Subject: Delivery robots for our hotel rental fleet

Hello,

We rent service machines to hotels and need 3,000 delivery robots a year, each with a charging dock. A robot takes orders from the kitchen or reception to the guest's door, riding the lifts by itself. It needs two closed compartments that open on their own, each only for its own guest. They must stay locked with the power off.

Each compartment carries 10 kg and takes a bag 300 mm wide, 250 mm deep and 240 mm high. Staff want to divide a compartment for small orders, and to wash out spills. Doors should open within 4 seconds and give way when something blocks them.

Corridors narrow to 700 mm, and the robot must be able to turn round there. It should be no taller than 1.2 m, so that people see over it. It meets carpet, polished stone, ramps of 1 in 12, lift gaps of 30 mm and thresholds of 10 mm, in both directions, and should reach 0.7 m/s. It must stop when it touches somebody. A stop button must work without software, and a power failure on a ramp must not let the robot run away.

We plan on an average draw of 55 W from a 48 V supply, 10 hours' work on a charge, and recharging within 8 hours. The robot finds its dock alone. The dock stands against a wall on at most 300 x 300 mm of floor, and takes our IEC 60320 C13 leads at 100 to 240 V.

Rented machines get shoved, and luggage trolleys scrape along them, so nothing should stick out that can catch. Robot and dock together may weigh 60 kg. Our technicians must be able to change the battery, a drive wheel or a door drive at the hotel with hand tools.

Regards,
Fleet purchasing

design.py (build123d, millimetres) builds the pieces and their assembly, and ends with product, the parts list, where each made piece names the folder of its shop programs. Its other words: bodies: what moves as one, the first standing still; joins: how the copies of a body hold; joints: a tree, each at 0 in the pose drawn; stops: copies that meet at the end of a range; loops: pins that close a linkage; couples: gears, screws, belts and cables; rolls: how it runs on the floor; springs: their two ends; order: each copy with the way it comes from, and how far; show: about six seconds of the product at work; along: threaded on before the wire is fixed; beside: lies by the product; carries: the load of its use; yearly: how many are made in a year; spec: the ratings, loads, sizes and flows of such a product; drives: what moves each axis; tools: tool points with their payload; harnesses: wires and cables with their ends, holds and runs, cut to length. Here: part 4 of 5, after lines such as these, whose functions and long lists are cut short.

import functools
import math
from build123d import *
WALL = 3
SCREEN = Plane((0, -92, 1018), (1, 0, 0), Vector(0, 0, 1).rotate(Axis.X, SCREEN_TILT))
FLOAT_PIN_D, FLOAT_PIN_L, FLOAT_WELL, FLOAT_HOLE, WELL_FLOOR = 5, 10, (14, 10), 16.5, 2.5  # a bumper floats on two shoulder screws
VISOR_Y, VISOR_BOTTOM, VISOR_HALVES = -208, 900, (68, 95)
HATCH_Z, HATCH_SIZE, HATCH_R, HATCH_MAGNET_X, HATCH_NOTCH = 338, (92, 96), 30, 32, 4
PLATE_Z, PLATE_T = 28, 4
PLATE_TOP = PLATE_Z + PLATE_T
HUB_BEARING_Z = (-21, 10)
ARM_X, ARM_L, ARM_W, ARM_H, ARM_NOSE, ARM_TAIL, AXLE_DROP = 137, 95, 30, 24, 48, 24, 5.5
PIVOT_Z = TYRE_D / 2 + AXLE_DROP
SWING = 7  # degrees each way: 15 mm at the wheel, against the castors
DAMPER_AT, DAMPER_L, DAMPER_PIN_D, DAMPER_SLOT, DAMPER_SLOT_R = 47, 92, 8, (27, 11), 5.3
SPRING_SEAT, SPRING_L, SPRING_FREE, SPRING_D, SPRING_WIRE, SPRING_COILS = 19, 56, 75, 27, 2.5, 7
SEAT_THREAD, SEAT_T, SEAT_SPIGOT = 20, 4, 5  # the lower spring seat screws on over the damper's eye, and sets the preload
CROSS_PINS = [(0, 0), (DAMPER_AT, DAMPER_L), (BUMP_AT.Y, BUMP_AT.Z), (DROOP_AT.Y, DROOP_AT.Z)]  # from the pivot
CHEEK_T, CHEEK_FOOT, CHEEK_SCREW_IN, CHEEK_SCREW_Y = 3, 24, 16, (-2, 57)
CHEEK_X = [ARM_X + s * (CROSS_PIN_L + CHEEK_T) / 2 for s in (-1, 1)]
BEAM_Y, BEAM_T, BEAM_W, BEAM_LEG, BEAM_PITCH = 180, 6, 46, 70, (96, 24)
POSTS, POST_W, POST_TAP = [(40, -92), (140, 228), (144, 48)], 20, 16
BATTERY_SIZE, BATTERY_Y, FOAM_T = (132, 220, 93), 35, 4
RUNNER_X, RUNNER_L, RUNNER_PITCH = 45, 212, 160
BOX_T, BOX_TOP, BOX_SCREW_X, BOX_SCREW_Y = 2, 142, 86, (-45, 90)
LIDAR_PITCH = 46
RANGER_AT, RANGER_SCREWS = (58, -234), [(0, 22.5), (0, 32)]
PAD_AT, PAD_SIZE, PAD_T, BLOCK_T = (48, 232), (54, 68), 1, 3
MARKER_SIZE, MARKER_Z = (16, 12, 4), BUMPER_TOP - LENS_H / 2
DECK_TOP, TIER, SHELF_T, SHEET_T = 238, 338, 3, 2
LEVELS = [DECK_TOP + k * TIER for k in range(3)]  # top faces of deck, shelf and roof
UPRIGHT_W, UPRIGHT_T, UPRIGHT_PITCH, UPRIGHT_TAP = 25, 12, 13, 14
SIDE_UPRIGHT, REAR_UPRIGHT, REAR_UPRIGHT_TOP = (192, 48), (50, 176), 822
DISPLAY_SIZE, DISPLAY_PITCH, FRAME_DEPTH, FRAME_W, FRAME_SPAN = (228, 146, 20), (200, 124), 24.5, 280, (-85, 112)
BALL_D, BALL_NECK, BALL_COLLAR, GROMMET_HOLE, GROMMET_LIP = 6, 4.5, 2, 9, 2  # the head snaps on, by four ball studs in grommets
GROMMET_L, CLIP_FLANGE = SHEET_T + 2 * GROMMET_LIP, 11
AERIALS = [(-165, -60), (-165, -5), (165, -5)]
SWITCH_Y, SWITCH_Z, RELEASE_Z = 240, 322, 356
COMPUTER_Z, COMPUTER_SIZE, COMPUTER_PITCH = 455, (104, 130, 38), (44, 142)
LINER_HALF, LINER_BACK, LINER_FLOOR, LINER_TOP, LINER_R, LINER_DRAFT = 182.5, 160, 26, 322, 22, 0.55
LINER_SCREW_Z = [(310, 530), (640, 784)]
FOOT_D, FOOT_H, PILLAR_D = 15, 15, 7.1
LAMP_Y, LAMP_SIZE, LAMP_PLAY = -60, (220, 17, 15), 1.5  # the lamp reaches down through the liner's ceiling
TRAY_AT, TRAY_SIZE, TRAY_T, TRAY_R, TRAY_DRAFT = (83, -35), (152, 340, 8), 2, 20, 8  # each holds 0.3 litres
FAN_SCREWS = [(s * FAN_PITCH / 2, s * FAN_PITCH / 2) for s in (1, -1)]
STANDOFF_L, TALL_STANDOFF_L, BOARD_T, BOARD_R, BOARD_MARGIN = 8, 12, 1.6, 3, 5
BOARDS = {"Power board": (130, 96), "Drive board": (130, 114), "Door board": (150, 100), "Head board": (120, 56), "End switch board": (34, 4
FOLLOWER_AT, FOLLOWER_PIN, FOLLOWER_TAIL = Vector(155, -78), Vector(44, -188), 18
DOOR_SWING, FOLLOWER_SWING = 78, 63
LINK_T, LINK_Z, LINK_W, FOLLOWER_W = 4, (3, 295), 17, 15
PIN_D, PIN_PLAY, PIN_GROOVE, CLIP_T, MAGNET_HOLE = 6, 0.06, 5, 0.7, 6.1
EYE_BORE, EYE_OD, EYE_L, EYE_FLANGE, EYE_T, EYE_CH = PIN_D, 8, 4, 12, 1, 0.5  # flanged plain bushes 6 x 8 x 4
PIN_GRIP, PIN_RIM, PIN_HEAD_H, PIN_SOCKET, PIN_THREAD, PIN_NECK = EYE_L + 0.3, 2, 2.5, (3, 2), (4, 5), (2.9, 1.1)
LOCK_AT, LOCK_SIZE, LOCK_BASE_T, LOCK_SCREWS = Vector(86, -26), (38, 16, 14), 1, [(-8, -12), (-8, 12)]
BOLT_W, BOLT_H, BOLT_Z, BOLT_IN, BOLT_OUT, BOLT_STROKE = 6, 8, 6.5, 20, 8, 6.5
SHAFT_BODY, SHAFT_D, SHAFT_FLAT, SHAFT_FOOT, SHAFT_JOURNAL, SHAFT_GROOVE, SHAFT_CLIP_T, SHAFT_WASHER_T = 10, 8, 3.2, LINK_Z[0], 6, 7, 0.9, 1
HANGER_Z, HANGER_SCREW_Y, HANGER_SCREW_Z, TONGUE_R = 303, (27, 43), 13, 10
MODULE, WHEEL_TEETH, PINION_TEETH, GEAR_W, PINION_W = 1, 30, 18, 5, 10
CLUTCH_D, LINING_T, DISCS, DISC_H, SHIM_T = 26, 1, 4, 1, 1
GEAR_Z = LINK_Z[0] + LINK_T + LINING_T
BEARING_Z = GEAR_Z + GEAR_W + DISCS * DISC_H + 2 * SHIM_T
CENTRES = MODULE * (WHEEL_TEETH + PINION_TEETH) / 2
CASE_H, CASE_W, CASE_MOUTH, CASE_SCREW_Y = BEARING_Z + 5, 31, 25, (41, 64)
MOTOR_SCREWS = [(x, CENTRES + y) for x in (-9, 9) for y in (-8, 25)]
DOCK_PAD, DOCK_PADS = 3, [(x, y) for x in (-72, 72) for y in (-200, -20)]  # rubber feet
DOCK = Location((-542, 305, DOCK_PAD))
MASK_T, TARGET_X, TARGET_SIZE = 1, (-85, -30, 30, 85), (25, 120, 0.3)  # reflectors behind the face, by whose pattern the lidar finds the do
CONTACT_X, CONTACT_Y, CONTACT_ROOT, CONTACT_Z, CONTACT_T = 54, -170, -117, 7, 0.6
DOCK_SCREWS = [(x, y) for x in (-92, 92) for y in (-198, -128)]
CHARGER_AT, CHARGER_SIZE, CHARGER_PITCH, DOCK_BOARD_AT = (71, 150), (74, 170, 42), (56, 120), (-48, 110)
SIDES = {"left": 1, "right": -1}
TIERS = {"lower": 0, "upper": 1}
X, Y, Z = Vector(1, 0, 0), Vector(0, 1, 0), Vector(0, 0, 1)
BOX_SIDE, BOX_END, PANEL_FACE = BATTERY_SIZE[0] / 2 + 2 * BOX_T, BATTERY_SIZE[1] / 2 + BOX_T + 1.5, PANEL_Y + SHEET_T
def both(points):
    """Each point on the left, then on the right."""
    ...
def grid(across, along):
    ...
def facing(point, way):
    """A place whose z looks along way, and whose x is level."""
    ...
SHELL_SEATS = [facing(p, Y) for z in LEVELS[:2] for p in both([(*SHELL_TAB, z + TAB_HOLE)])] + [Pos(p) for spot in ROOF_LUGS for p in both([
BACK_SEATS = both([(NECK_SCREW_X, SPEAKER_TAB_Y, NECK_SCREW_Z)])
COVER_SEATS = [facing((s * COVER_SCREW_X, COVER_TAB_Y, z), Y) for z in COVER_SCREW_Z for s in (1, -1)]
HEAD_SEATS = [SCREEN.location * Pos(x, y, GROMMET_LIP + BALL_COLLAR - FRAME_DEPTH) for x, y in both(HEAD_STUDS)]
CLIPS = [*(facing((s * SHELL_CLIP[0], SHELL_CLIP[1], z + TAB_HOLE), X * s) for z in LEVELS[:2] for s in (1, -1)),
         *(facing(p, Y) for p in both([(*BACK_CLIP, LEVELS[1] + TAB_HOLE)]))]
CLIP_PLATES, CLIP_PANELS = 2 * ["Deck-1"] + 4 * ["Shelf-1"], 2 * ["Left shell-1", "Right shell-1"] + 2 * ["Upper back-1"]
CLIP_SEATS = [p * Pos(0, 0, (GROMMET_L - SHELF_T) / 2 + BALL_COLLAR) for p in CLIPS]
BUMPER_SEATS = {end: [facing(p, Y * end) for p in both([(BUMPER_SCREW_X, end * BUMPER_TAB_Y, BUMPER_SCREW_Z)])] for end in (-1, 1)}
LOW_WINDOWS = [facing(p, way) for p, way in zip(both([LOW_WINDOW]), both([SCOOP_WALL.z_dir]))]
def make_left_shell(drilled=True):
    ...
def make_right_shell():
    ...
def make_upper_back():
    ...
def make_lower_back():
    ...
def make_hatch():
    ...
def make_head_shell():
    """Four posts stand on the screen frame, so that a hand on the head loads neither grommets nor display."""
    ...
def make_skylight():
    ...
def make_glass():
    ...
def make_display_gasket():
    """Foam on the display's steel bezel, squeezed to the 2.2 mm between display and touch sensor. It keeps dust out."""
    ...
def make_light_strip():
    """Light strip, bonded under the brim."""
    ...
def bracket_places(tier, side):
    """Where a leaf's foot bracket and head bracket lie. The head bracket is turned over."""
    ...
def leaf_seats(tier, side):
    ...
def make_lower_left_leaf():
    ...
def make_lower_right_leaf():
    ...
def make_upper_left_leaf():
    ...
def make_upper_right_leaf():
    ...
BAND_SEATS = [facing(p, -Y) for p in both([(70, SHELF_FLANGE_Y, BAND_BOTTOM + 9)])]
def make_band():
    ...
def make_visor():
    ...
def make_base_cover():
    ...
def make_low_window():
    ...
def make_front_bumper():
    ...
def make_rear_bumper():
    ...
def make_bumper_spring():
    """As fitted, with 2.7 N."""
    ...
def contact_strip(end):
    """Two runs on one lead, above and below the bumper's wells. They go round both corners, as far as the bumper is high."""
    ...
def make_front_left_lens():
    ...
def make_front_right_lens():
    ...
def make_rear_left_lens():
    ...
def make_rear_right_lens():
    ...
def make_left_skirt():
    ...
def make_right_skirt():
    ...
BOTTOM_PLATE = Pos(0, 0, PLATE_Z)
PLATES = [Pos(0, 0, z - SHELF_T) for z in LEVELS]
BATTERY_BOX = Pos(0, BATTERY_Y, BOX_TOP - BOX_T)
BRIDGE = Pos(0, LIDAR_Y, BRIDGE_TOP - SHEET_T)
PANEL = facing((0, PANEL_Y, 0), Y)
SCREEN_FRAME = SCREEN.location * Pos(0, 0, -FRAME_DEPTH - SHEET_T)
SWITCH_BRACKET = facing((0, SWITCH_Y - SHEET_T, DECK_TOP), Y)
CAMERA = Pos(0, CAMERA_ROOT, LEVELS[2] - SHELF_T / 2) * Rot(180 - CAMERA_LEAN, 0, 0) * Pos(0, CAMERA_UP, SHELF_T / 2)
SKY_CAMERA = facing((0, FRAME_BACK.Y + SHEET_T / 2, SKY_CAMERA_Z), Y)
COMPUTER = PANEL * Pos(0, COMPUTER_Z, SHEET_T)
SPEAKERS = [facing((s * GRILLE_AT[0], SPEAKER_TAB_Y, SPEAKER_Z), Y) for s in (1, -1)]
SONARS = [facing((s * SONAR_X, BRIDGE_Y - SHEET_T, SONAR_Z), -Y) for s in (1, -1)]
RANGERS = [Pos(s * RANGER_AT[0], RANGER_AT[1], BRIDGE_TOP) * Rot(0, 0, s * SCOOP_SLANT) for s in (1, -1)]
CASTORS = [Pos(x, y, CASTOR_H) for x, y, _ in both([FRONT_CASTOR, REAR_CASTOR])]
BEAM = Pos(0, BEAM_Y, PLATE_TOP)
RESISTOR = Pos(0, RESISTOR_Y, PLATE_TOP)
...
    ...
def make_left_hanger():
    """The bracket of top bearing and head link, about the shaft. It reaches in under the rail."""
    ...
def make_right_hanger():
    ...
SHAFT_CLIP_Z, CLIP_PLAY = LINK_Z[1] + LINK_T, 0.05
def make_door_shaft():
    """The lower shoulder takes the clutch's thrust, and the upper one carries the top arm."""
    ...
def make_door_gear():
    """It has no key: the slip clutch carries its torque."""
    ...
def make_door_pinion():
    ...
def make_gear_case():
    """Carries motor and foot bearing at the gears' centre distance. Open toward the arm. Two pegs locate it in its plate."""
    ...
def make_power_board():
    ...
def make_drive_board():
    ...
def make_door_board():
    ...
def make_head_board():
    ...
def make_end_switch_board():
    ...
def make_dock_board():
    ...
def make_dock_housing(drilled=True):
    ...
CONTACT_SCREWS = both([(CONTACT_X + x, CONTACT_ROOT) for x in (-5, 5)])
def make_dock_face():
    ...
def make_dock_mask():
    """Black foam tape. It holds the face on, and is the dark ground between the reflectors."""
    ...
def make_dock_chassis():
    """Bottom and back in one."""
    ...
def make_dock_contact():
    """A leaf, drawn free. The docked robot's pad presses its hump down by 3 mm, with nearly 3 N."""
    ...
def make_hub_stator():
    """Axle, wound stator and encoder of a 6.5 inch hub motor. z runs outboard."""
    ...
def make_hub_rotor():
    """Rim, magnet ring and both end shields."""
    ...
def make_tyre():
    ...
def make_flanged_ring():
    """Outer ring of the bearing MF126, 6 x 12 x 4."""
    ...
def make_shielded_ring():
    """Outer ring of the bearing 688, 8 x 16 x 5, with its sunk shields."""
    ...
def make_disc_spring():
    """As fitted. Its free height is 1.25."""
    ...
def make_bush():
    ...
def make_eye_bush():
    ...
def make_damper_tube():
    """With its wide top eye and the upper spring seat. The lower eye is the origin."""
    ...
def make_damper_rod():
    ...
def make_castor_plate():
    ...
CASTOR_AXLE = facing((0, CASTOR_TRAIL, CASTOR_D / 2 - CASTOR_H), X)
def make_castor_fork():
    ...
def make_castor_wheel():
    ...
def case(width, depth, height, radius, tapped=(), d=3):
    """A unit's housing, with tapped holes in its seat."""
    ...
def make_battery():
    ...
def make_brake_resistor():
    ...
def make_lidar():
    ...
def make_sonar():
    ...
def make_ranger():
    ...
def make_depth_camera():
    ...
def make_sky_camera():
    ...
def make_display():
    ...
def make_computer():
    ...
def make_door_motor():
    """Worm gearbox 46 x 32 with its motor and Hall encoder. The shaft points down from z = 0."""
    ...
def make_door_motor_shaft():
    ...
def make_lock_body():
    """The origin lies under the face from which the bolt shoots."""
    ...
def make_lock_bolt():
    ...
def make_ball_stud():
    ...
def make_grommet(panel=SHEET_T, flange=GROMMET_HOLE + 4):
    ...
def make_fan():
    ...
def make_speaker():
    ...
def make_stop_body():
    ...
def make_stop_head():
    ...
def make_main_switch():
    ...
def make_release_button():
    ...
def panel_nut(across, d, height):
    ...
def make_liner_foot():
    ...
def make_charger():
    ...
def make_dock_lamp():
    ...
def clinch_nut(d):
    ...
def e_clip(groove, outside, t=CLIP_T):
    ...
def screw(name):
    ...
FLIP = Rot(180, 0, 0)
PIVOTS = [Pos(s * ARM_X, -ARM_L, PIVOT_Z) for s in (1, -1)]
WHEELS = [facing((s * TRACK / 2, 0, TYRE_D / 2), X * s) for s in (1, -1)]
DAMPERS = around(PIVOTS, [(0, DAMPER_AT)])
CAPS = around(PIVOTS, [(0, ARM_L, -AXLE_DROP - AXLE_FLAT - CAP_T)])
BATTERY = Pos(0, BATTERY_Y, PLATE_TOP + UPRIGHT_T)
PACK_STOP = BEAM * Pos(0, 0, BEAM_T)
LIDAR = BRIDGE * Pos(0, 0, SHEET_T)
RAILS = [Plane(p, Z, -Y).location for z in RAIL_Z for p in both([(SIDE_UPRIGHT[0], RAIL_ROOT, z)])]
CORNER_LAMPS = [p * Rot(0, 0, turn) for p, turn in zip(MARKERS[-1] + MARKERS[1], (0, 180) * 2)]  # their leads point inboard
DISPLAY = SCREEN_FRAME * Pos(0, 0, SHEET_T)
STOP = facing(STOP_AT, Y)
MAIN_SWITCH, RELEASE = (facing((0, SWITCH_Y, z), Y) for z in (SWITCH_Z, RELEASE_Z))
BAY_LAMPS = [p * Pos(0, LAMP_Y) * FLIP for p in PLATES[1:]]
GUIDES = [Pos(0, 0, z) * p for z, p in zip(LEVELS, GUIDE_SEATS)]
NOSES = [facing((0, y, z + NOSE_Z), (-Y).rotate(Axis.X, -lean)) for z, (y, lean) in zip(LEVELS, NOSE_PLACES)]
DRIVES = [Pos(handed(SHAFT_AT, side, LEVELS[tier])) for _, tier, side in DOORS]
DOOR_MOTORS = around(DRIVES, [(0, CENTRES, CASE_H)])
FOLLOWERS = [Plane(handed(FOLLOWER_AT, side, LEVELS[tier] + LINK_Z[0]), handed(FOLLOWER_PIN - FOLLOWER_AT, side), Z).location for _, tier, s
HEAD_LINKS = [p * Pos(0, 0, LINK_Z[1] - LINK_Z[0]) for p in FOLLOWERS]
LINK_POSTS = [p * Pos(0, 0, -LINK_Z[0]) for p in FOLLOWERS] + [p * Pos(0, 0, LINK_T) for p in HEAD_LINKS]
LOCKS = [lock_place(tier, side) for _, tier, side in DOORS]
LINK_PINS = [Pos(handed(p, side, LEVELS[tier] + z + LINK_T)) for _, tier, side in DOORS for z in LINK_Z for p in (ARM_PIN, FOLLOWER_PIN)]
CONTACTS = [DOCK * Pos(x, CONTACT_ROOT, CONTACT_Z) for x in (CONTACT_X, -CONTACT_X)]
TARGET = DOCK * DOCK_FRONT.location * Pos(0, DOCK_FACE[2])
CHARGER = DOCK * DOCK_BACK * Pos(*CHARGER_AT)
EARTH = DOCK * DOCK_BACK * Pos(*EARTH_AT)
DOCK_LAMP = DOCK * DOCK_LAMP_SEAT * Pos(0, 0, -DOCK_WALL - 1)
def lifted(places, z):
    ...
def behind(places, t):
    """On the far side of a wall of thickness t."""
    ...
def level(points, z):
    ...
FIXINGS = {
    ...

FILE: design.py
    "door motor": ("ISO7380 M3x8", behind(around(lifted(DRIVES, CASE_H), MOTOR_SCREWS), WALL)),
    "door shaft": ("ISO7380 M3x8", behind(lifted(DRIVES, LINK_Z[0]), SHAFT_WASHER_T)),
    "gear case": ("TAPPING 3.5x13", behind(around(DRIVES, [(0, y) for y in CASE_SCREW_Y]), SHELF_T)),
    "leaf": ("TAPPING 2.9x9.5", behind([p for _, tier, side in DOORS for p in leaf_seats(tier, side)], SHEET_T)),
    "fan": ("TAPPING 2.9x16", lifted(around(fan_places(0) + fan_places(1), FAN_SCREWS), 10)),
    "liner": ("TAPPING 3.5x22", [facing(p, Y) for p in both([(REAR_UPRIGHT[0], PANEL_FACE, z) for pair in LINER_SCREW_Z for z in pair])]),
    "band": ("TAPPING 3.5x13", behind(BAND_SEATS, SHELF_T)),
    "upper back": ("TAPPING 3.5x13", behind([facing(p, Y) for p in BACK_SEATS], SHELF_T)),
    "dock": ("TAPPING 3.5x13", behind(around([DOCK], DOCK_SCREWS), 0)),
    "contact": ("TAPPING 2.9x6.5", behind(around([DOCK * Pos(0, 0, CONTACT_Z)], CONTACT_SCREWS), 0)),
}
# Each set of self-clinching nuts: the copy that takes it, its thread and its seats
CLINCHED = [
    *((f"{hand} cheek-{k % 2 + 1}", 5, level(CHEEK_SCREWS[2 * k:2 * k + 2], PLATE_TOP + CHEEK_T)) for k, hand in enumerate(("Left", "Left", "Right", "Right"))),
    *((f"Cover bracket-{k + 1}", 4, behind(COVER_SEATS[k:k + 1], SHELF_T)) for k in range(2)),
    ("Battery box-1", 4, level(BOX_SCREWS, PLATE_TOP + BOX_T)),
    ("Deck-1", 4, behind(SHELL_SEATS[:2], SHELF_T)),
    ("Shelf-1", 4, behind(COVER_SEATS[2:] + SHELL_SEATS[2:4], SHELF_T)),
    ("Shelf-1", 5, behind(SHELF_SEATS, SHELF_T)),
    ("Rear panel-1", 3, behind(around([COMPUTER], grid(*COMPUTER_PITCH)), SHEET_T)),
    *((plate, 3, behind(around(LOCKS[2 * tier:2 * tier + 2], LOCK_SCREWS), SHELF_T)) for tier, plate in enumerate(("Deck-1", "Shelf-1"))),
    ("Roof-1", 4, behind(SHELL_SEATS[4:], SHELF_T)),
    ("Screen frame-1", 4, level(FRAME_SCREWS, LEVELS[2] + SHEET_T)),
]


def clinch_nuts(size):
    return copies(clinch_nut(size), [place for _, d, places in CLINCHED if d == size for place in places])


def screws(size):
    return [place * screw(size) for kind, places in FIXINGS.values() if kind == size for place in places]


def copies(piece, places):
    return [place * piece for place in places]


if __name__ == "__main__":
    assembly = Compound(children=[
        BOTTOM_PLATE * make_bottom_plate(),  # Bottom plate-1
        BOTTOM_PLATE * make_skid(),  # Skid-1
        BEAM * make_castor_beam(),  # Castor beam-1
        *copies(make_castor_carrier(), [p * Rot(0, turn, 0) for p, turn in zip(lifted(PIVOTS, (ARM_H + BEAM_T) / 2), (0, 180))]),  # Castor carrier
        *copies(make_castor_plate(), CASTORS),  # Castor plate
        *copies(make_castor_fork(), CASTORS),  # Castor fork
        *copies(make_castor_wheel(), [p * CASTOR_AXLE for p in CASTORS]),  # Castor wheel
        *copies(make_left_cheek(), [facing((x, -ARM_L, PIVOT_Z), X) for x in CHEEK_X]),  # Left cheek
        *copies(make_right_cheek(), [facing((-x, -ARM_L, PIVOT_Z), -X) for x in CHEEK_X]),  # Right cheek
        *copies(make_cross_pin(), [p * facing((0, y, z), X) for p in PIVOTS for y, z in CROSS_PINS]),  # Cross pin
        *copies(make_stop_sleeve(), [p * facing((0, y, z), X) for p in PIVOTS for y, z in CROSS_PINS[2:]]),  # Stop sleeve
        *copies(make_swing_arm(), PIVOTS),  # Swing arm
        *copies(make_bush(), [p * facing((s * ARM_W / 2, 0, 0), X * s) for p in PIVOTS for s in (1, -1)]),  # Bush
        *copies(turned([(0, 0), (3.6, 0), (4, 1), (4, ARM_W - 1), (3.6, ARM_W), (0, ARM_W)]), [p * facing((-ARM_W / 2, 0, 0), X) for p in DAMPERS]),  # Damper pin
        *copies(make_damper_tube(), DAMPERS),  # Damper tube
        *copies(make_damper_rod(), DAMPERS),  # Damper rod
        *copies(tube(SPRING_D, SEAT_THREAD, SEAT_T), lifted(DAMPERS, SPRING_SEAT - SEAT_T)),  # Damper seat
        *copies(make_spring(), lifted(DAMPERS, SPRING_SEAT)),  # Spring
        *copies(make_axle_cap(), CAPS),  # Axle cap
        *copies(make_hub_stator(), WHEELS),  # Hub stator
        *copies(make_hub_rotor(), WHEELS),  # Hub rotor
        *copies(make_tyre(), WHEELS),  # Tyre
        *copies(tube(25.9, 17, 10), around(WHEELS, [(0, 0, z) for z in HUB_BEARING_Z])),  # Hub bearing inner
        *copies(tube(35, 26, 10), around(WHEELS, [(0, 0, z) for z in HUB_BEARING_Z])),  # Hub bearing outer
        Pos(0, PAD_AT[1], PLATE_Z - BLOCK_T) * make_contact_block(),  # Contact block-1
        *copies(make_charging_pad(), PADS),  # Charging pad
        *copies(turned([(0, 0), (1.5, 0), (1.5, 7.65), (1.15, 8), (0, 8)]), PAD_SEATS),  # Pad stud
        *copies(panel_nut(5.5, 3, 2.4), lifted(PAD_SEATS, PAD_T + BLOCK_T)),  # Pad nut
        *copies(make_battery_runner(), [facing(p, Y) for p in both([(RUNNER_X, BATTERY_Y, PLATE_TOP + UPRIGHT_T / 2)])]),  # Battery runner
        PACK_STOP * make_battery_stop(),  # Battery stop-1
        BATTERY * make_battery(),  # Battery-1
        BATTERY_BOX * FLIP * make_battery_pad(),  # Battery pad-1
        BATTERY_BOX * make_battery_box(),  # Battery box-1
        RESISTOR * make_brake_resistor(),  # Brake resistor-1
        BRIDGE * make_sensor_bridge(),  # Sensor bridge-1
        LIDAR * make_lidar(),  # Lidar-1
        *copies(make_sonar(), SONARS),  # Ultrasonic pair
        *copies(make_ranger(), RANGERS),  # Line ranger
        *copies(case(*MARKER_SIZE, 2), CORNER_LAMPS),  # Corner lamp
        *copies(make_post(), level(both(POSTS), PLATE_TOP)),  # Post
        PLATES[0] * make_deck(),  # Deck-1
        *copies(make_cover_bracket(), COVER_BRACKETS),  # Cover bracket
        PLATES[1] * make_shelf(),  # Shelf-1
        PLATES[2] * make_roof(),  # Roof-1
        *copies(make_outrigger(), [p * Rot(0, 0, turn) for p, turn in zip(level(both([SIDE_UPRIGHT]), DECK_TOP), (0, 180))]),  # Outrigger
        *copies(make_side_upright(), [p * Rot(0, 0, 90) for p in level(both([SIDE_UPRIGHT]), UPRIGHT_FOOT)]),  # Side upright
        *copies(make_shelf_rail(), RAILS[:2]),  # Shelf rail
        *copies(make_rail(), RAILS[2:]),  # Rail
        *copies(make_rear_upright(), level(both([REAR_UPRIGHT]), DECK_TOP)),  # Rear upright
        PANEL * make_rear_panel(),  # Rear panel-1
        COMPUTER * make_computer(),  # Computer-1
        SWITCH_BRACKET * make_switch_bracket(),  # Switch bracket-1
        MAIN_SWITCH * make_main_switch(),  # Main switch-1
        RELEASE * make_release_button(),  # Release button-1
        RELEASE * Pos(0, 0, -SHEET_T) * FLIP * panel_nut(14, 12, 2.5),  # Release nut-1
        Pos(0, 0, LEVELS[0]) * make_lower_liner(),  # Lower liner-1
        Pos(0, 0, LEVELS[1]) * make_upper_liner(),  # Upper liner-1
        facing((0, 0, LEVELS[0]), X) * make_lower_divider(),  # Lower divider-1
        facing((0, 0, LEVELS[1]), X) * make_upper_divider(),  # Upper divider-1
        *copies(make_divider_nose(), NOSES),  # Divider nose
        *copies(make_divider_guide(), GUIDES),  # Divider guide
        *copies(make_drip_tray(), [p for z in LEVELS[:2] for p in level(both([TRAY_AT]), z + LINER_FLOOR + WALL)]),  # Drip tray
        *copies(tube(PILLAR_D, 4, SHELF_T + LINER_FLOOR - FOOT_H), around(PLATES[:2], LINER_FEET)),  # Pillar
        *copies(make_liner_foot(), lifted(around(PLATES[:2], LINER_FEET), SHELF_T + LINER_FLOOR - FOOT_H)),  # Liner foot
        *copies(make_fan(), fan_places(0) + fan_places(1)),  # Fan
        *copies(case(*LAMP_SIZE, 1), BAY_LAMPS),  # Bay lamp
        *copies(make_gear_case(), DRIVES),  # Gear case
        *copies(make_door_motor(), DOOR_MOTORS),  # Door motor
        *copies(make_door_motor_shaft(), DOOR_MOTORS),  # Door motor shaft
        *copies(make_door_pinion(), lifted(DOOR_MOTORS, GEAR_Z - CASE_H)),  # Door pinion
        *copies(make_door_gear(), lifted(DRIVES, GEAR_Z)),  # Door gear
        *copies(tube(CLUTCH_D, SHAFT_D + 0.2, LINING_T), lifted(DRIVES, GEAR_Z - LINING_T)),  # Friction disc
        *copies(make_disc_spring(), [p * Pos(0, 0, GEAR_Z + GEAR_W + k * DISC_H) * Rot(turn, 0, 0) for p in DRIVES for k in range(1, DISCS, 2) for turn in (180, 0)]),  # Disc spring
        *copies(tube(14, SHAFT_D, SHIM_T), around(DRIVES, [(0, 0, BEARING_Z - k * SHIM_T) for k in (1, 2)])),  # Shim ring
        *copies(make_door_shaft(), DRIVES),  # Door shaft
        *copies(make_door_arm(), [p * Pos(0, 0, z + LINK_T / 2) * Rot(0, 90 - 90 * side, 0) for p, (_, _, side) in zip(DRIVES, DOORS) for z in LINK_Z]),  # Door arm
        *copies(tube(10.6, SHAFT_D, 5), lifted(DRIVES, BEARING_Z)),  # Foot bearing inner
        *copies(make_shielded_ring(), lifted(DRIVES, BEARING_Z)),  # Foot bearing outer
        *copies(tube(8.5, SHAFT_JOURNAL, 4, -0.8), lifted(DRIVES, HANGER_Z)),  # Top bearing inner
        *copies(make_flanged_ring(), lifted(DRIVES, HANGER_Z)),  # Top bearing outer
        *copies(e_clip(SHAFT_GROOVE, 14, SHAFT_CLIP_T), [p * Rot(0, 0, 90) for p in lifted(DRIVES, SHAFT_CLIP_Z)]),  # Shaft clip
        *copies(make_left_hanger(), lifted(DRIVES[::2], HANGER_Z)),  # Left hanger
        *copies(make_right_hanger(), lifted(DRIVES[1::2], HANGER_Z)),  # Right hanger
        *copies(tube(12, 3.2, SHAFT_WASHER_T, -SHAFT_WASHER_T), lifted(DRIVES, LINK_Z[0])),  # Shaft washer
        *copies(make_follower(), [p * Rot(90 - 90 * side, 0, 0) for p, (*_, side) in zip(lifted(FOLLOWERS, LINK_T / 2), DOORS)]),  # Follower
        *copies(make_head_link(), HEAD_LINKS),  # Head link
        *copies(make_lock_body(), LOCKS),  # Lock body
        *copies(make_lock_bolt(), LOCKS),  # Lock bolt
        *copies(make_follower_post(), LINK_POSTS),  # Follower post
        *copies(make_link_pin(), LINK_PINS),  # Link pin
        *copies(make_eye_bush(), [p * FLIP for p in lifted(LINK_PINS, EYE_T) + FOLLOWERS] + lifted(HEAD_LINKS, HANGER_Z + SHEET_T - LINK_Z[1])),  # Eye bush
        *copies(e_clip(PIN_GROOVE, 11), [Pos(p.position) * Rot(0, 0, -90) for p in lifted(LINK_POSTS, LINK_Z[0] + LINK_T + 0.1)]),  # Pin clip
        *copies(turned([(0, 0), (3, 0), (3, 3), (0, 3)]), around(FOLLOWERS, [(-FOLLOWER_TAIL, 0, 1)]) + [facing(p, Y) for p in both([(HATCH_MAGNET_X, SWITCH_Y, HATCH_Z)])]),  # Magnet
        *copies(make_lower_foot_bracket(), [bracket_places(0, side)[0] for side in (1, -1)]),  # Lower foot bracket
        *copies(make_middle_bracket(), [bracket_places(tier, side)[1 - tier] for _, tier, side in DOORS]),  # Middle bracket
        *copies(make_upper_head_bracket(), [bracket_places(1, side)[1] for side in (1, -1)]),  # Upper head bracket
        Location() * make_lower_left_leaf(),  # Lower left leaf-1
        Location() * make_lower_right_leaf(),  # Lower right leaf-1
        Location() * make_upper_left_leaf(),  # Upper left leaf-1
        Location() * make_upper_right_leaf(),  # Upper right leaf-1
        Location() * make_band(),  # Band-1
        Location() * make_base_cover(),  # Base cover-1
        *copies(make_low_window(), LOW_WINDOWS),  # Low window
        Location() * make_left_shell(),  # Left shell-1
        Location() * make_right_shell(),  # Right shell-1
        Location() * make_upper_back(),  # Upper back-1
        Location() * make_lower_back(),  # Lower back-1
        Location() * make_hatch(),  # Hatch-1
        Location() * make_head_shell(),  # Head shell-1
        *copies(make_ball_stud(), HEAD_SEATS + CLIP_SEATS),  # Ball stud
        *copies(make_grommet(), lifted(HEAD_SEATS, -BALL_COLLAR - GROMMET_LIP)),  # Grommet
        *copies(make_grommet(SHELF_T, CLIP_FLANGE), CLIPS),  # Panel grommet
        Location() * make_skylight(),  # Skylight-1
        SCREEN.location * make_glass(),  # Screen glass-1
        Location() * make_light_strip(),  # Light strip-1
        facing((0, VISOR_Y + 0.5, VISOR_BOTTOM), Y) * make_visor(),  # Visor-1
        Location() * make_front_bumper(),  # Front bumper-1
        Location() * contact_strip(-1),  # Contact strip-1
        Location() * contact_strip(1),  # Rear contact strip-1
        Location() * make_rear_bumper(),  # Rear bumper-1
        *copies(shoulder_screw(FLOAT_PIN_D, FLOAT_PIN_L), BUMPER_SEATS[-1] + BUMPER_SEATS[1]),  # Shoulder screw
        *copies(make_bumper_spring(), BUMPER_SEATS[-1] + BUMPER_SEATS[1]),  # Bumper spring
        Location() * make_left_skirt(),  # Left skirt-1
        Location() * make_right_skirt(),  # Right skirt-1
        Location() * make_front_left_lens(),  # Front left lens-1
        Location() * make_front_right_lens(),  # Front right lens-1
        Location() * make_rear_left_lens(),  # Rear left lens-1
        Location() * make_rear_right_lens(),  # Rear right lens-1
        SCREEN_FRAME * make_screen_frame(),  # Screen frame-1
        DISPLAY * make_display(),  # Display-1
        DISPLAY * Pos(0, 0, DISPLAY_SIZE[2]) * make_display_gasket(),  # Display gasket-1
        CAMERA * make_depth_camera(),  # Depth camera-1
        SKY_CAMERA * make_sky_camera(),  # Ceiling camera-1
        *copies(make_speaker(), SPEAKERS),  # Speaker
        *copies(case(10, 36, 44, 2), level(AERIALS, LEVELS[2])),  # Aerial
        STOP * make_stop_body(),  # Stop body-1
        STOP * make_stop_head(),  # Stop head-1
        STOP * Pos(0, 0, -WALL) * FLIP * panel_nut(19, 16, 4),  # Stop nut-1
        *copies(make_power_board(), BOARD_PLACES["Power board"]),  # Power board
        *copies(make_drive_board(), BOARD_PLACES["Drive board"]),  # Drive board
        *copies(make_door_board(), BOARD_PLACES["Door board"]),  # Door board
        *copies(make_head_board(), BOARD_PLACES["Head board"]),  # Head board
        *copies(make_end_switch_board(), BOARD_PLACES["End switch board"]),  # End switch board
        *copies(make_dock_board(), BOARD_PLACES["Dock board"]),  # Dock board
        *copies(tube(4.2, 3, STANDOFF_L), lifted([p for name in BOARDS if name != "End switch board" for p in board_seats(name)], -STANDOFF_L)),  # Standoff
        *copies(tube(4.2, 3, TALL_STANDOFF_L), lifted(board_seats("End switch board"), -TALL_STANDOFF_L)),  # Tall standoff
        *clinch_nuts(3),  # Clinch nut M3
        *clinch_nuts(4),  # Clinch nut M4
        *clinch_nuts(5),  # Clinch nut M5
        DOCK * make_dock_housing(),  # Dock housing-1
        TARGET * make_dock_mask(),  # Dock mask-1
        *copies(case(*TARGET_SIZE, 0.5), around([TARGET], [(x, 0) for x in TARGET_X])),  # Dock reflector
        TARGET * Pos(0, 0, MASK_T) * make_dock_face(),  # Dock face-1
        DOCK * make_dock_chassis(),  # Dock chassis-1
        *copies(make_dock_contact(), CONTACTS),  # Dock contact
        *copies(turned([(0, 0), (0, -DOCK_PAD), (7, -DOCK_PAD), (8, 0)]), around([DOCK], DOCK_PADS)),  # Dock foot
        CHARGER * make_charger(),  # Charger-1

        EARTH * Pos(0, 0, -SHEET_T) * turned([(0, 0), (2, 0), (2, 9.5), (1.5, 10), (0, 10)]),  # Earth stud-1
        EARTH * Pos(0, 0, 1) * panel_nut(7, 4, 3.2),  # Earth nut-1
        DOCK_LAMP * make_dock_lamp(),  # Dock lamp-1
        *screws("ISO7380 M3x6"),  # Screw M3x6
        *screws("ISO7380 M3x8"),  # Screw M3x8
        *screws("ISO7380 M4x6"),  # Screw M4x6
        *screws("ISO7380 M4x8"),  # Screw M4x8
        *screws("ISO7380 M4x10"),  # Screw M4x10
        *screws("ISO7380 M5x10"),  # Screw M5x10
        *screws("ISO7380 M5x14"),  # Screw M5x14
        *screws("ISO7380 M5x20"),  # Screw M5x20
        *screws("ISO7380 M5x25"),  # Screw M5x25
        *screws("ISO7380 M5x35"),  # Screw M5x35
        *screws("ISO7380 M6x8"),  # Screw M6x8
        *screws("ISO7380 M6x12"),  # Screw M6x12
        *screws("ISO7380 M6x16"),  # Screw M6x16
        *screws("ISO4762 M6x20"),  # Screw M6x20
        *screws("ISO7380 M6x25"),  # Screw M6x25
        *screws("TAPPING 2.9x6.5"),  # Screw 2.9x6.5
        *screws("TAPPING 2.9x9.5"),  # Screw 2.9x9.5
        *screws("TAPPING 2.9x16"),  # Screw 2.9x16
        *screws("TAPPING 3.5x13"),  # Screw 3.5x13
        *screws("TAPPING 3.5x22"),  # Screw 3.5x22
    ])


# ================================================================ pieces
def made(material, finish, *names, **more):
    return {name: {"folder": name.lower().replace(" ", "_"), "material": material, "finish": finish, **more} for name in names}


def unit(name, material, finish, grams, **more):
    return {"bought": name, "material": material, "finish": finish, "grams": grams, **more}


def tapped(points):
    return [{"male": False, "d": 3, "pitch": 0.5, "from": [x, y, 0], "to": [x, y, 6]} for x, y in points]


def thread(male, d, pitch, start, end):
    return [{"male": male, "d": d, "pitch": pitch, "from": [0, 0, start], "to": [0, 0, end]}]


WHITE, BLACK = "#f1efea plastic", "#17181a plastic"
HUB = "brushless hub motor 6.5 inch, 48 V 160 W, 8 N m, with tyre, two bearings 6003, Hall sensors and encoder of 1400 lines"
CASTOR = "quiet caster for service robots, ball swivel, wheel 75 x 24, 100 high, 50 kg"
DAMPER = "oil damper with one fixed and one screwed spring seat, 92 between eyes, stroke 20"
LOCK = "solenoid bolt lock 24 V 5 W, shot by its own spring, stroke 6.5, holds 500 N"
DOOR_MOTOR = "worm gear motor 24 V 10 rpm, 1 N m, 46 x 32, shaft 6 mm, with Hall encoder"
STOP_BUTTON = "mushroom-head emergency switch for a 16 mm hole, latching, 2 NC, 3 A"
PUSH_BUTTON = "panel push button 12 mm, latching, 1 NO"
TOP_BEARING = "flanged ball bearing MF126ZZ, 6 x 12 x 4"
PIECES = {
    **made("ABS", WHITE, "Left shell", "Right shell", "Upper back", "Lower back", "Hatch", "Head shell", "Base cover", "Lower left leaf", "Lower right leaf",
           "Upper left leaf", "Upper right leaf"),
    **made("ABS", BLACK, "Band", "Left skirt", "Right skirt"),
    **made("TPU", "black rubber", "Front bumper", "Rear bumper"),
    **made("PC", "#1c2660 plastic", "Front left lens", "Front right lens", "Rear left lens", "Rear right lens"),
    **made("PC", BLACK, "Skylight"),  # clear to infrared, as are visor and low windows
    **made("acrylic", BLACK, "Visor", "Low window", "Dock face"),
    **made("PP", "light grey plastic", "Lower liner", "Upper liner"),
    **made("ABS", "light grey plastic", "Lower divider", "Upper divider", "Divider nose"),
    **made("TPE", "light grey plastic", "Drip tray"),
    **made("PA6-GF30", BLACK, "Gear case"),
    **made("acetal (POM)", BLACK, "Contact block"),
    **made("PC-ABS V0", WHITE, "Dock housing"),
    **made("mild steel S235", "black paint", "Bottom plate"),
    **made("mild steel S235", "dark grey paint", "Deck"),
    **made("mild steel S235", "zinc steel", "Castor beam", "Castor carrier", "Left cheek", "Right cheek", "Axle cap", "Cover bracket", "Battery stop", "Head link"),
    **made("steel C45", "zinc steel", "Door arm"),
    **made("alloy steel 42CrMo4", "blackened steel", "Door shaft"),
    **made("steel DC01", "zinc steel", "Sensor bridge", "Switch bracket", "Screen frame", "Lower foot bracket", "Middle bracket",
           "Upper head bracket", "Left hanger", "Right hanger", "Divider guide", "Dock chassis"),
    **made("aluminium 5052-H32", "aluminium", "Shelf", "Roof", "Battery box", "Rear panel"),
    **made("aluminium 6063-T6", "aluminium", "Post", "Side upright", "Rear upright", "Rail", "Shelf rail", "Outrigger", "Battery runner"),
    **made("aluminium 6061-T6", "aluminium", "Swing arm", "Skid"),
    **made("stainless steel 303", "stainless steel", "Cross pin", "Follower post"),
    **made("stainless steel 304", "stainless steel", "Follower"),  # it carries a thread, and leaves its magnet's field alone
    **made("cold-heading steel C10C", "zinc steel", "Link pin"),
    **made("sintered steel", "steel", "Door gear", "Door pinion"),
    **made("spring steel", "blackened steel", "Spring", "Bumper spring"),
    **made("rubber NR", "black rubber", "Stop sleeve"),
    **made("foam", "black foam", "Battery pad", "Display gasket", "Dock mask"),
    **made("brass C260", "nickel", "Charging pad"),
    **made("phosphor bronze", "nickel", "Dock contact", flexible=True),
    **made("FR4", "green", *BOARDS),
    "Hub stator": unit(HUB, "steel", "copper", 1300),
    "Hub rotor": unit(HUB, "aluminium", "aluminium", 1000),
    "Tyre": unit(HUB, "rubber", "black rubber", 420),
    "Hub bearing inner": unit(HUB, "steel", "steel", 16),
    "Hub bearing outer": unit(HUB, "steel", "steel", 23),
    "Castor plate": unit(CASTOR, "zinc steel", "zinc steel", 86),
    "Castor fork": unit(CASTOR, "zinc steel", "zinc steel", 118),
    "Castor wheel": unit(CASTOR, "rubber", "grey", 78),
    "Damper tube": unit(DAMPER, "aluminium", "black paint", 48),
    "Damper rod": unit(DAMPER, "steel", "chrome", 42, threads=thread(True, SEAT_THREAD, 1, SPRING_SEAT - SEAT_T, SPRING_SEAT + SEAT_SPIGOT)),
    "Damper seat": unit(DAMPER, "aluminium", "black paint", 3.3, threads=thread(False, SEAT_THREAD, 1, 0, SEAT_T)),
    "Eye bush": unit("flanged plain bush 6 x 8 x 4, flange 12, plastic", "filled pa6 with solid lubricant", "dark grey plastic", 0.22),
    "Bush": unit("flanged plain bush 10 x 12 x 10", "acetal", "grey plastic", 0.7),
    "Battery": unit("lithium-ion pack 13S3P of 21700 cells, 48 V 15 Ah, with protection board and thermistor", "ABS", "blue plastic", 4500),
    "Brake resistor": unit("wire-wound braking resistor in an aluminium case, 1.5 ohm, rated 100 W, with leads", "aluminium", "aluminium", 120),
    "Lidar": unit("2D lidar, 270 degrees, 25 m, USB 5 V 2 W", "PC", BLACK, 170, threads=tapped(grid(LIDAR_PITCH, LIDAR_PITCH))),
    "Ultrasonic pair": unit("ultrasonic ranging module 40 kHz, 5 V", "ABS", BLACK, 18, threads=tapped(both([(19, 0)]))),
    "Line ranger": unit("solid-state line laser ranging sensor, 5 V, serial", "ABS", BLACK, 14, threads=tapped(RANGER_SCREWS)),
    "Depth camera": unit("stereo depth camera 90 x 25 x 25, USB 5 V 2 W", "aluminium", BLACK, 75, threads=tapped(both([(22.5, 0)]))),
    "Ceiling camera": unit("infrared camera module for ceiling marks, USB 5 V", "ABS", BLACK, 30, threads=tapped(both([(12, 0)]))),
    "Display": unit("10.1 inch 1280 x 800 open-frame Android panel computer with Wi-Fi, 4G and lift radio, 12 V 12 W", "steel", "#1a2350 plastic", 620,
                    threads=tapped(grid(*DISPLAY_PITCH))),
    "Screen glass": unit("projected capacitive touch panel: toughened cover glass 362 x 222 x 2 with laminated 10.1 inch sensor and USB controller, 5 V 0.3 W",
                         "glass", "#10121c plastic", 390),
    "Ball stud": unit("ball stud 6 mm with a thread-forming shank 3.5 x 10", "steel", "zinc steel", 2.9, threads=thread(True, 3.5, -1.3, 0, 10)),
    "Grommet": unit("rubber grommet for a 6 mm ball stud, 9 mm hole, 2 mm panel, pulls off at 40 N", "rubber", "black rubber", 0.6),
    "Panel grommet": unit("rubber grommet for a 6 mm ball stud, 9 mm hole, 3 mm panel, pulls off at 40 N", "rubber", "black rubber", 0.4),
    "Computer": unit("fanless navigation computer with CAN, 12 V 15 W", "aluminium", "dark grey paint", 560),
    "Door motor": unit(DOOR_MOTOR, "zinc alloy", "zinc alloy", 165, threads=tapped([(x, y - CENTRES) for x, y in MOTOR_SCREWS])),
    "Door motor shaft": unit(DOOR_MOTOR, "steel", "steel", 8),
    "Lock body": unit(LOCK, "steel", "zinc steel", 36),
    "Lock bolt": unit(LOCK, "steel", "nickel", 10),
    "Fan": unit("fan 40 x 10, 12 V 0.7 W", "PBT", BLACK, 14),
    "Speaker": unit("loudspeaker 40 mm with square frame, 4 ohm 3 W", "steel", BLACK, 32),
    "Aerial": unit("self-adhesive blade aerial with U.FL lead", "ABS", BLACK, 9),
    "Bay lamp": unit("self-adhesive LED bar with opal cover, 220 x 17 x 15, white, 12 V 2 W", "PC", "white plastic", 40),
    "Corner lamp": unit("self-adhesive LED module, blue, 12 V 0.3 W", "PC", "white plastic", 2),
    "Light strip": unit("LED strip in a soft PVC sleeve, blue, 12 V 4 W, cut to length", "PVC", "#aebbe8 plastic", 45),
    "Contact strip": unit("self-adhesive ribbon switch for bumpers, two runs 8 x 550, 1 NO, 10 N", "rubber", "black rubber", 19),
    "Rear contact strip": unit("self-adhesive ribbon switch for bumpers, two runs 8 x 430, 1 NO, 10 N", "rubber", "black rubber", 16),
    "Shoulder screw": unit("low-head shoulder screw 5 x 10, thread M4 x 5", "steel", "blackened steel", 3, threads=thread(True, PIN_THREAD[0], 0.7, -PIN_THREAD[1], -PIN_NECK[1])),
    "Dock reflector": unit("self-adhesive retro-reflective strip 25 x 120", "PVC", "white plastic", 1.2),
    "Stop body": unit(STOP_BUTTON, "pa6", "yellow plastic", 10, threads=thread(True, 16, 1, -9.5, -0.5)),
    "Stop head": unit(STOP_BUTTON, "pa6", "red plastic", 6),
    "Stop nut": unit(STOP_BUTTON, "pa6", "grey plastic", 1.5, threads=thread(False, 16, 1, 0, 4)),
    "Main switch": unit("snap-in rocker switch 21 x 15, 1 pole, 10 A", "pa6", BLACK, 4),
    "Release button": unit(PUSH_BUTTON, "stainless steel", "stainless steel", 8, threads=thread(True, 12, 0.75, -10, -0.5)),
    "Release nut": unit(PUSH_BUTTON, "brass", "nickel", 1, threads=thread(False, 12, 0.75, 0, 2.5)),
    "Liner foot": unit("rubber buffer mount 15 x 15 M4, stud 10 mm and tapped hole", "rubber", "black rubber", 7.6, threads=thread(True, 4, 0.7, -10, 0)),
    "Charger": unit("enclosed lithium charger, 100 to 240 V in by a fused IEC C14 inlet, earthed case, 54.6 V 3 A out", "aluminium", "aluminium", 700,
                    threads=tapped(grid(*CHARGER_PITCH))),
    "Shaft washer": unit("hardened washer 3.2 x 12 x 1.5", "steel", "blackened steel", 1.2),
    "Friction disc": unit("friction lining for torque limiters, 26 x 8.2 x 1", "bakelite", "#4a3a2c plastic", 0.9),  # fibre in phenolic resin
    "Disc spring": unit("disc spring DIN 2093 A, 16 x 8.2 x 0.9, 1010 N", "spring steel 51CrV4", "blackened steel", 1.05),
    "Shim ring": unit("shim ring 8 x 14 x 1, steel, DIN 988", "steel", "steel", 0.8),
    "Top bearing inner": unit(TOP_BEARING, "steel", "steel", 0.7),
    "Top bearing outer": unit(TOP_BEARING, "steel", "steel", 1.3),
    "Dock lamp": {"bought": "LED 5", "finish": "blue plastic"},
    **{name: {"bought": size} for name, size in {
        "Foot bearing inner": "BEARING 688", "Foot bearing outer": "BEARING 688", "Damper pin": "ISO2338 8x30", "Shaft clip": "DIN6799 7", "Pin clip": "DIN6799 5",
        "Magnet": "MAGNET 6x3", "Standoff": "STANDOFF M3x8", "Tall standoff": "STANDOFF M3x12", "Pillar": "STANDOFF M4x14",
        "Pad stud": "STUD M3x8", "Pad nut": "ISO4032 M3", "Earth stud": "STUD M4x10", "Earth nut": "ISO4032 M4", "Dock foot": "FOOT 16x3"}.items()},
    **{f"Clinch nut M{d}": {"bought": f"CLINCH M{d}"} for _, d, _ in CLINCHED},
    **{"Screw " + size.split()[1]: {"bought": size} for size, _ in FIXINGS.values()},
}


# ================================================================ bodies, joints and joins
def named(piece, count=1, group=0):
    """The names of one group of count copies."""
    return [f"{piece}-{group * count + k + 1}" for k in range(count)]


def nth(k, *pieces):
    return [f"{piece}-{k + 1}" for piece in pieces]


def fixing(name, group=0, groups=1):
    """The copies of a set of screws, or of one of its equal groups, each with its seat."""
    size, places = FIXINGS[name]
    before = sum(len(p) for kind, p in list(FIXINGS.values())[:list(FIXINGS).index(name)] if kind == size)
    count = len(places) // groups
    return {f"Screw {size.split()[1]}-{before + k + 1}": places[k] for k in range(group * count, (group + 1) * count)}


def nuts_in(host):
    """The self-clinching nuts of a copy, each with its seat."""
    return {f"Clinch nut M{size}-{k + 1}": place for size in (3, 4, 5)
            for k, (copy, place) in enumerate((copy, place) for copy, d, places in CLINCHED if d == size for place in places) if copy == host}


def hanger(door):
    return f"{('Left', 'Right')[door % 2]} hanger-{door // 2 + 1}"


def both_doors(tier, part, value):
    return {f"{tier} {hand} {part}": value for hand in SIDES}


def xyz(vector):
    return [round(v, 4) for v in Vector(vector)]


def spot(place, point=(0, 0, 0)):
    return xyz((place * Pos(point)).position)


def aim(place, way=Z):
    return xyz((place * Pos(way)).position - place.position)


def hinge(name, on, at, axis, **more):
    return {"name": name, "type": "hinge", "on": on, "moves": name, "at": at, "axis": xyz(axis), **more}


def slide(name, on, at, axis, travel, **more):
    return {**hinge(name, on, at, axis, **more), "type": "slide", "range": travel}


BODIES, JOINTS, JOINS, LOOPS, STOPS, SPRINGS, COUPLES, MOTORS = {"frame": ["Bottom plate-1"]}, [], [], [], [], [], [], []
for k, hand in enumerate(SIDES):
    swing, wheel, damper, rod = (f"{hand} {part}" for part in ("swing arm", "wheel", "damper", "damper rod"))
    BODIES[swing] = [*nth(k, "Swing arm", "Damper pin", "Axle cap", "Hub stator", "Castor carrier"), *nth(2 * k, "Castor plate"), *named("Bush", 2, k),
                     *named("Hub bearing inner", 2, k), *fixing("axle", k, 2), *fixing("carrier", k, 2), *fixing("castor", 2 * k, 4)]
    BODIES[wheel] = [*nth(k, "Hub rotor", "Tyre"), *named("Hub bearing outer", 2, k)]
    BODIES[damper], BODIES[rod] = nth(k, "Damper tube"), nth(k, "Damper rod", "Damper seat")
    JOINTS += [hinge(swing, "frame", spot(PIVOTS[k]), X, range=[-SWING, SWING]), hinge(wheel, swing, spot(WHEELS[k]), X),
               hinge(damper, "frame", spot(DAMPERS[k], (0, 0, DAMPER_L)), X), slide(rod, damper, spot(DAMPERS[k], (0, 0, 45)), Z, [-10, 10])]
    LOOPS.append({"between": [rod, swing], "at": spot(DAMPERS[k]), "axis": xyz(X)})
    STOPS += [{"joint": swing, "at": end, "between": [*nth(k, "Swing arm"), sleeve]} for end, sleeve in zip((SWING, -SWING), named("Stop sleeve", 2, k))]
    SPRINGS.append({"copy": f"Spring-{k + 1}", "from": [rod, spot(DAMPERS[k], (0, 0, SPRING_SEAT))], "to": [damper, spot(DAMPERS[k], (0, 0, SPRING_SEAT + SPRING_L))]})
    MOTORS.append({"joint": wheel, "by": nth(k, "Hub stator", "Hub rotor"), "rated": 8, "peak": 15, "speed": 560})
    JOINS += [[copy, f"Swing arm-{k + 1}", "press"] for copy in named("Bush", 2, k) + nth(k, "Damper pin")]  # sold oversize, and kept in by the cheeks
for k, (place, host) in enumerate(zip(CASTORS, ("left swing arm", "frame", "right swing arm", "frame"))):
    fork, wheel = f"castor {k + 1} swivel", f"castor {k + 1} wheel"
    BODIES[fork], BODIES[wheel] = nth(k, "Castor fork"), nth(k, "Castor wheel")
    JOINTS += [hinge(fork, host, spot(place), Z), hinge(wheel, fork, spot(place * CASTOR_AXLE), X)]
for k, (name, tier, side) in enumerate(DOORS):
    door, pinion, leaf, follower, link, lock = (f"{name} {part}" for part in ("door", "pinion", "leaf", "follower", "head link", "lock"))
    plate, pins, top = ("Deck-1", "Shelf-1")[tier], named("Link pin", 4, k), len(DOORS) + k
    foot, head = nth(k, "Middle bracket") + nth(k % 2, "Upper head bracket") if tier else nth(k, "Lower foot bracket", "Middle bracket")
    BODIES[door] = [*nth(k, "Door shaft", "Door gear", "Foot bearing inner", "Top bearing inner", "Shaft washer", "Shaft clip", "Friction disc"), *named("Door arm", 2, k),
                    *pins[::2], *named("Disc spring", DISCS, k), *named("Shim ring", 2, k), *fixing("door shaft", k, 4)]
    BODIES[pinion] = nth(k, "Door motor shaft", "Door pinion")
    BODIES[leaf] = [f"{leaf.capitalize()}-1", foot, head, *named("Eye bush", 4, k), *fixing("leaf", k, 4)]
    BODIES[follower] = [*nth(k, "Follower", "Magnet"), *nth(len(LINK_PINS) + k, "Eye bush"), pins[1]]
    BODIES[link] = [*nth(k, "Head link"), *nth(top, "Follower post", "Pin clip"), pins[3]]
    BODIES[lock] = nth(k, "Lock bolt")
    JOINTS += [slide(lock, "frame", spot(LOCKS[k], (0, 0, BOLT_Z)), aim(LOCKS[k], -X), [0, BOLT_STROKE]),
               hinge(door, "frame", spot(DRIVES[k], (0, 0, BEARING_Z)), Z * side, range=[0, DOOR_SWING], after={lock: BOLT_STROKE}),
               hinge(pinion, "frame", spot(DOOR_MOTORS[k]), Z * side),
               hinge(leaf, door, spot(LINK_PINS[4 * k]), Z * side), hinge(follower, "frame", spot(FOLLOWERS[k]), Z * side),
               hinge(link, "frame", spot(HEAD_LINKS[k], (0, 0, HANGER_Z - LINK_Z[1])), Z * side)]
    LOOPS += [{"between": [body, leaf], "at": spot(LINK_PINS[4 * k + n]), "axis": xyz(Z)} for body, n in ((follower, 1), (link, 3))]
    STOPS += [{"joint": door, "at": 0, "between": [*nth(k, "Follower"), named("Pillar", len(LINER_FEET), tier)[k % 2 * (len(LINER_FEET) // 2)]]},
              {"joint": door, "at": DOOR_SWING, "between": [*nth(2 * k, "Door arm"), plate]}]
    COUPLES.append({"follows": pinion, "drive": door, "ratio": -WHEEL_TEETH / PINION_TEETH, "between": nth(k, "Door pinion", "Door gear")})
    # The worm locks itself, and is the brake of an open leaf up to the clutch's torque
    MOTORS += [{"joint": door, "by": nth(k, "Door motor", "Door motor shaft"), "rated": 1.5, "peak": 2, "speed": 36, "brake": True},
               {"joint": lock, "by": nth(k, "Lock body", "Lock bolt"), "rated": 1, "peak": 3, "speed": 100}]
    JOINS += [[*nth(k, "Door pinion", "Door motor shaft"), "glue"], [*nth(k, "Foot bearing outer", "Gear case"), "glue"], [*nth(k, "Top bearing outer"), hanger(k), "glue"],
              *([arm, *nth(k, "Door shaft"), "press"] for arm in named("Door arm", 2, k)),
              *([bush, host, "press"] for bush, host in zip(named("Eye bush", 4, k), (foot, foot, head, head))),  # sold oversize
              [*nth(len(LINK_PINS) + k, "Eye bush"), *nth(k, "Follower"), "press"], [*nth(len(LINK_PINS) + top, "Eye bush"), hanger(k), "press"],
              [*nth(top, "Follower post"), *nth(k, "Head link"), "press"],
              [*nth(k, "Follower post"), plate, "press"], [*nth(k, "Magnet", "Follower"), "glue"], *([copy, plate, "press"] for copy in named("Tall standoff", 2, k))]
for name, tier in TIERS.items():
    BODIES[f"{name} divider"] = [f"{name.capitalize()} divider-1", *nth(tier, "Divider nose")]
    JOINS.append([*BODIES[f"{name} divider"], "glue"])
    JOINTS.append(slide(f"{name} divider", "frame", [0, LINER_BACK - 40, LEVELS[tier] + LINER_FLOOR + 6], -Y, [0, 420], comes_out=True,
                        after={**both_doors(name, "lock", BOLT_STROKE), **both_doors(name, "door", DOOR_SWING)}))
    JOINS += [[copy, f"{name.capitalize()} liner-1", "rests"] for copy in named("Drip tray", 2, tier)]
BODIES["stop button"], BODIES["hatch"] = ["Stop head-1"], ["Hatch-1", *named("Magnet", 2, 2)]
JOINTS += [slide("stop button", "frame", spot(STOP), -Y, [0, 4]),  # it latches when pushed, and a twist frees it
           slide("hatch", "frame", [0, SWITCH_Y, HATCH_Z], Y, [0, 80], loose=True)]  # two magnets hold it to the switch bracket
JOINS += [[copy, plate, "press"] for k, plate in enumerate(["Battery box-1", "Battery box-1", "Rear panel-1", "Roof-1", "Dock chassis-1"])
          for copy in named("Standoff", 4, k)]
JOINS += [[copy, plate, "press"] for tier, plate in enumerate(["Deck-1", "Shelf-1"]) for copy in named("Pillar", len(LINER_FEET), tier)]
JOINS += [[copy, host, "press"] for host in sorted({host for host, *_ in CLINCHED}) for copy in nuts_in(host)] + [["Earth stud-1", "Dock chassis-1", "press"]]
JOINS += [[copy, f"Charging pad-{k + 1}", "press"] for k in range(2) for copy in named("Pad stud", 2, k)]
JOINS += [["Main switch-1", "Switch bracket-1", "snap"], *([copy, "Screen frame-1", "snap"] for copy in named("Grommet", 4)),
          *([*nth(k, "Ball stud", "Grommet"), "snap"] for k in range(4))]
for k, plate in enumerate(CLIP_PLATES):
    JOINS += [[*nth(k, "Panel grommet"), plate, "snap"], [*nth(len(HEAD_SEATS) + k, "Ball stud"), *nth(k, "Panel grommet"), "snap"]]
JOINS += [[a, b, "glue"] for a, b in [  # only magnets, lenses and the dock's lamp are glued; the others stick by acrylic tape
    ("Screen glass-1", "Head shell-1"), ("Skylight-1", "Head shell-1"), ("Light strip-1", "Upper back-1"), ("Visor-1", "Roof-1"), ("Contact strip-1", "Base cover-1"),
    ("Rear contact strip-1", "Lower back-1"), ("Battery pad-1", "Battery box-1"), ("Dock face-1", "Dock mask-1"), ("Display gasket-1", "Display-1"),
    ("Bay lamp-1", "Shelf-1"), ("Bay lamp-2", "Roof-1"), *((copy, "Dock housing-1") for copy in ["Dock mask-1", "Dock lamp-1", *named("Dock reflector", 4)]),
    *((copy, "Base cover-1") for copy in named("Low window", 2) + named("Corner lamp", 2)), *((copy, "Roof-1") for copy in named("Aerial", 3)),
    *((copy, "Hatch-1") for copy in named("Magnet", 2, 2)),
    *((copy, "Dock chassis-1") for copy in named("Dock foot", 4)), *zip(named("Corner lamp", 2, 1), named("Post", 6)[1::3]),
    *((f"{end} {hand} lens-1", f"{end} bumper-1") for end in ("Front", "Rear") for hand in SIDES)]]


# ================================================================ order of assembly
def put(names, way=None, travel=60):
    return [{"put": [names] if isinstance(names, str) else list(names), **({"from": xyz(way), "travel": travel} if way is not None else {})}]


def seat(seats, travel):
    """One step for each direction in a set of fasteners."""
    ways = {}
    for copy, place in seats.items():
        ways.setdefault(tuple(aim(place)), []).append(copy)
    return [step for way, names in ways.items() for step in put(names, way, travel)]


def drive_in(name, group=0, groups=1):
    return seat(fixing(name, group, groups), float(FIXINGS[name][0].split("x")[1]) + 2)


def with_nuts(host):
    return put(host) + seat(nuts_in(host), 10)


def with_studs(panel):
    return put(panel) + seat({f"Ball stud-{len(HEAD_SEATS) + k + 1}": p * FLIP for k, p in enumerate(CLIP_SEATS) if CLIP_PANELS[k] == panel}, 20)


def module(name, steps, way=None, travel=60):
    return [{"group": name, "steps": steps}, *put("@" + name, way, travel)]


def castor_steps(k):
    return put(nth(k, "Castor plate", "Castor fork", "Castor wheel"), -Z, 80) + drive_in("castor", k, 4)


def wheel_steps(k, hand):
    out, (inner, outer) = X * SIDES[hand], named(f"{hand.capitalize()} cheek", 2)
    strut = module(f"{hand} strut", put(nth(k, "Damper tube", "Damper rod")) + put(nth(k, "Spring"), -Z, 90) + put(nth(k, "Damper seat"), -Z), Z)
    arm = put(nth(k, "Swing arm")) + put(nth(2 * k, "Bush"), X) + put(nth(2 * k + 1, "Bush"), -X) + strut + put(nth(k, "Damper pin"), out)
    castor = module(f"{hand} front castor", put(nth(k, "Castor carrier")) + castor_steps(2 * k), -Y) + drive_in("carrier", k, 2)
    motor = nth(k, "Hub stator", "Hub rotor", "Tyre") + named("Hub bearing inner", 2, k) + named("Hub bearing outer", 2, k)
    return module(f"{hand} wheel module", with_nuts(inner) + put(named("Cross pin", 4, k), out) + drive_in("inner cheek", k, 2) + put(named("Stop sleeve", 2, k), out)
                  + module(f"{hand} arm", arm, out) + module(f"{hand} outer cheek", with_nuts(outer), out)
                  + drive_in("outer cheek", k, 2) + put(motor, -Z, 160) + put(nth(k, "Axle cap"), -Z, 20) + drive_in("axle", k, 2) + castor, Z, 120)


def door_steps(k):
    name, top = DOORS[k][0], len(DOORS) + k
    leaf, foot, head, *eyes = BODIES[f"{name} leaf"][:7]
    link = (put(nth(len(LINK_PINS) + top, "Eye bush"), Z) + module(f"{name} top link", put(nth(k, "Head link")) + put(nth(top, "Follower post"), Z), -Z)
            + put(nth(top, "Pin clip"), Y, 14))
    motor = module(f"{name} motor", put(nth(k, "Door motor", "Door motor shaft")) + put(nth(k, "Gear case"), -Z) + drive_in("door motor", k, 4)
                   + put(nth(k, "Door pinion"), -Z))
    clutch = named("Shim ring", 2, k) + named("Disc spring", DISCS, k)[::-1] + nth(k, "Door gear", "Friction disc") + nth(2 * k, "Door arm")
    drive = (motor + put(nth(k, "Foot bearing inner", "Foot bearing outer"), Z) + put(nth(k, "Door shaft"), Z) + [step for copy in clutch for step in put(copy, -Z)]
             + put(nth(k, "Shaft washer"), -Z) + drive_in("door shaft", k, 4) + put(nth(2 * k + 1, "Door arm"), Z) + put(nth(k, "Shaft clip"), -Y, 20)
             + module(f"{name} top bearing", put(hanger(k)) + put(nth(k, "Top bearing inner", "Top bearing outer"), -Z) + link, Z))
    return (put(nth(k, "Follower post"), Z)
            + module(f"{name} link", put(nth(k, "Follower")) + put(nth(k, "Magnet"), Z) + put(nth(len(LINK_PINS) + k, "Eye bush"), -Z), Z)
            + put(nth(k, "Pin clip"), Y, 14) + put(nth(k, "Lock body", "Lock bolt"), Z) + drive_in("lock", k, 4)
            + put(nth(k, "End switch board"), Z) + drive_in("End switch board", k, 4) + module(f"{name} drive", drive, Z) + drive_in("gear case", k, 4)
            + [{"group": f"{name} panel", "steps": put(leaf) + [step for bracket, bushes in ((foot, eyes[:2]), (head, eyes[2:]))
                                                                for step in module(f"{bracket} with bushes", put(bracket) + put(bushes, -Z), Y)] + drive_in("leaf", k, 4)},
               {"put": [f"@{name} panel"], "path": [[0, 0, 5], [0, -150, 0]]}, {"put": named("Link pin", 4, k), "path": [[0, 0, 30], [0, 250, 0]]}])


def plate_steps(tier, plate):
    grommets = {f"Panel grommet-{k + 1}": p for k, p in enumerate(CLIPS) if CLIP_PLATES[k] == plate}
    return with_nuts(plate) + put(named("Pillar", len(LINER_FEET), tier) + named("Tall standoff", 4, tier), -Z, 20) + seat(grommets, 20)


def liner_steps(tier, name):
    return (put(named("Liner foot", len(LINER_FEET), tier), Z, 30)
            + module(f"{name} bay", put(f"{name.capitalize()} liner-1") + put(named("Fan", 2, tier), Y) + drive_in("fan", tier, 2)
                     + put(nth(tier, "Divider guide"), -Z) + drive_in("guide", tier, 2)
                     + module(f"{name} partition", put(f"{name.capitalize()} divider-1") + put(nth(tier, "Divider nose"), aim(NOSES[tier])), -Y, 420)
                     + put(named("Drip tray", 2, tier), -Y, 420), Y, 540))


ORDER = (
    put("Bottom plate-1")
    + put("Castor beam-1", Z) + drive_in("castor beam") + castor_steps(1) + castor_steps(3) + put("Brake resistor-1", Z) + drive_in("resistor")
    + put("Skid-1", -Z) + drive_in("skid")
    + module("charging block", put("Contact block-1")
             + [step for k, hand in enumerate(SIDES) for step in module(f"{hand} pad", put(nth(k, "Charging pad")) + put(named("Pad stud", 2, k), -Z), -Z)]
             + put(named("Pad nut", 4), Z, 10), -Z) + drive_in("block")
    + put(named("Battery runner", 2), Z) + drive_in("runner")
    + module("battery lid", with_nuts("Battery box-1") + put(named("Standoff", 8), -Z, 20) + put("Battery pad-1", -Z, 120) + put(["Power board-1", "Drive board-1"], Z)
             + drive_in("Power board") + drive_in("Drive board"), Z, 120)
    + drive_in("battery box") + wheel_steps(0, "left") + wheel_steps(1, "right") + drive_in("wheel module")
    + module("front sensors", put("Sensor bridge-1") + put(["Lidar-1", *named("Line ranger", 2)], Z) + put(named("Ultrasonic pair", 2), -Y) + drive_in("sensors"), Z)
    + drive_in("bridge")
    + module("lower tier", plate_steps(0, "Deck-1") + put(named("Post", 6), -Z) + drive_in("post head") + put(named("Outrigger", 2), Z) + drive_in("outrigger")
             + door_steps(0) + door_steps(1) + liner_steps(0, "lower")
             + put(named("Side upright", 2) + named("Rear upright", 2), Z, 340) + drive_in("side upright") + drive_in("rear upright")
             + [step for hand, copy in zip(SIDES, named("Cover bracket", 2)) for step in module(f"{hand} cover bracket", with_nuts(copy), Z)] + drive_in("cover bracket")
             + module("switches", put("Switch bracket-1") + put(["Main switch-1", "Release button-1"], Y) + put("Release nut-1", -Y), Z)
             + drive_in("switch bracket"), Z, 220)
    + drive_in("post foot") + put(named("Corner lamp", 2, 1), Y)
    + module("upper tier", plate_steps(1, "Shelf-1") + put(named("Shelf rail", 2), -Z) + drive_in("shelf rail")
             + put("Bay lamp-1", -Z) + put("Band-1", -Y, 150) + drive_in("band") + door_steps(2)
             + door_steps(3) + liner_steps(1, "upper"), Z, 400)
    + put(named("Rail", 2), Z) + drive_in("rail root") + drive_in("hanger")
    + module("electrics", with_nuts("Rear panel-1") + put(named("Standoff", 4, 2), -Y) + put(["Door board-1", "Computer-1"], Y) + drive_in("Door board")
             + drive_in("computer"), Y, 30)
    + drive_in("shelf") + drive_in("liner")
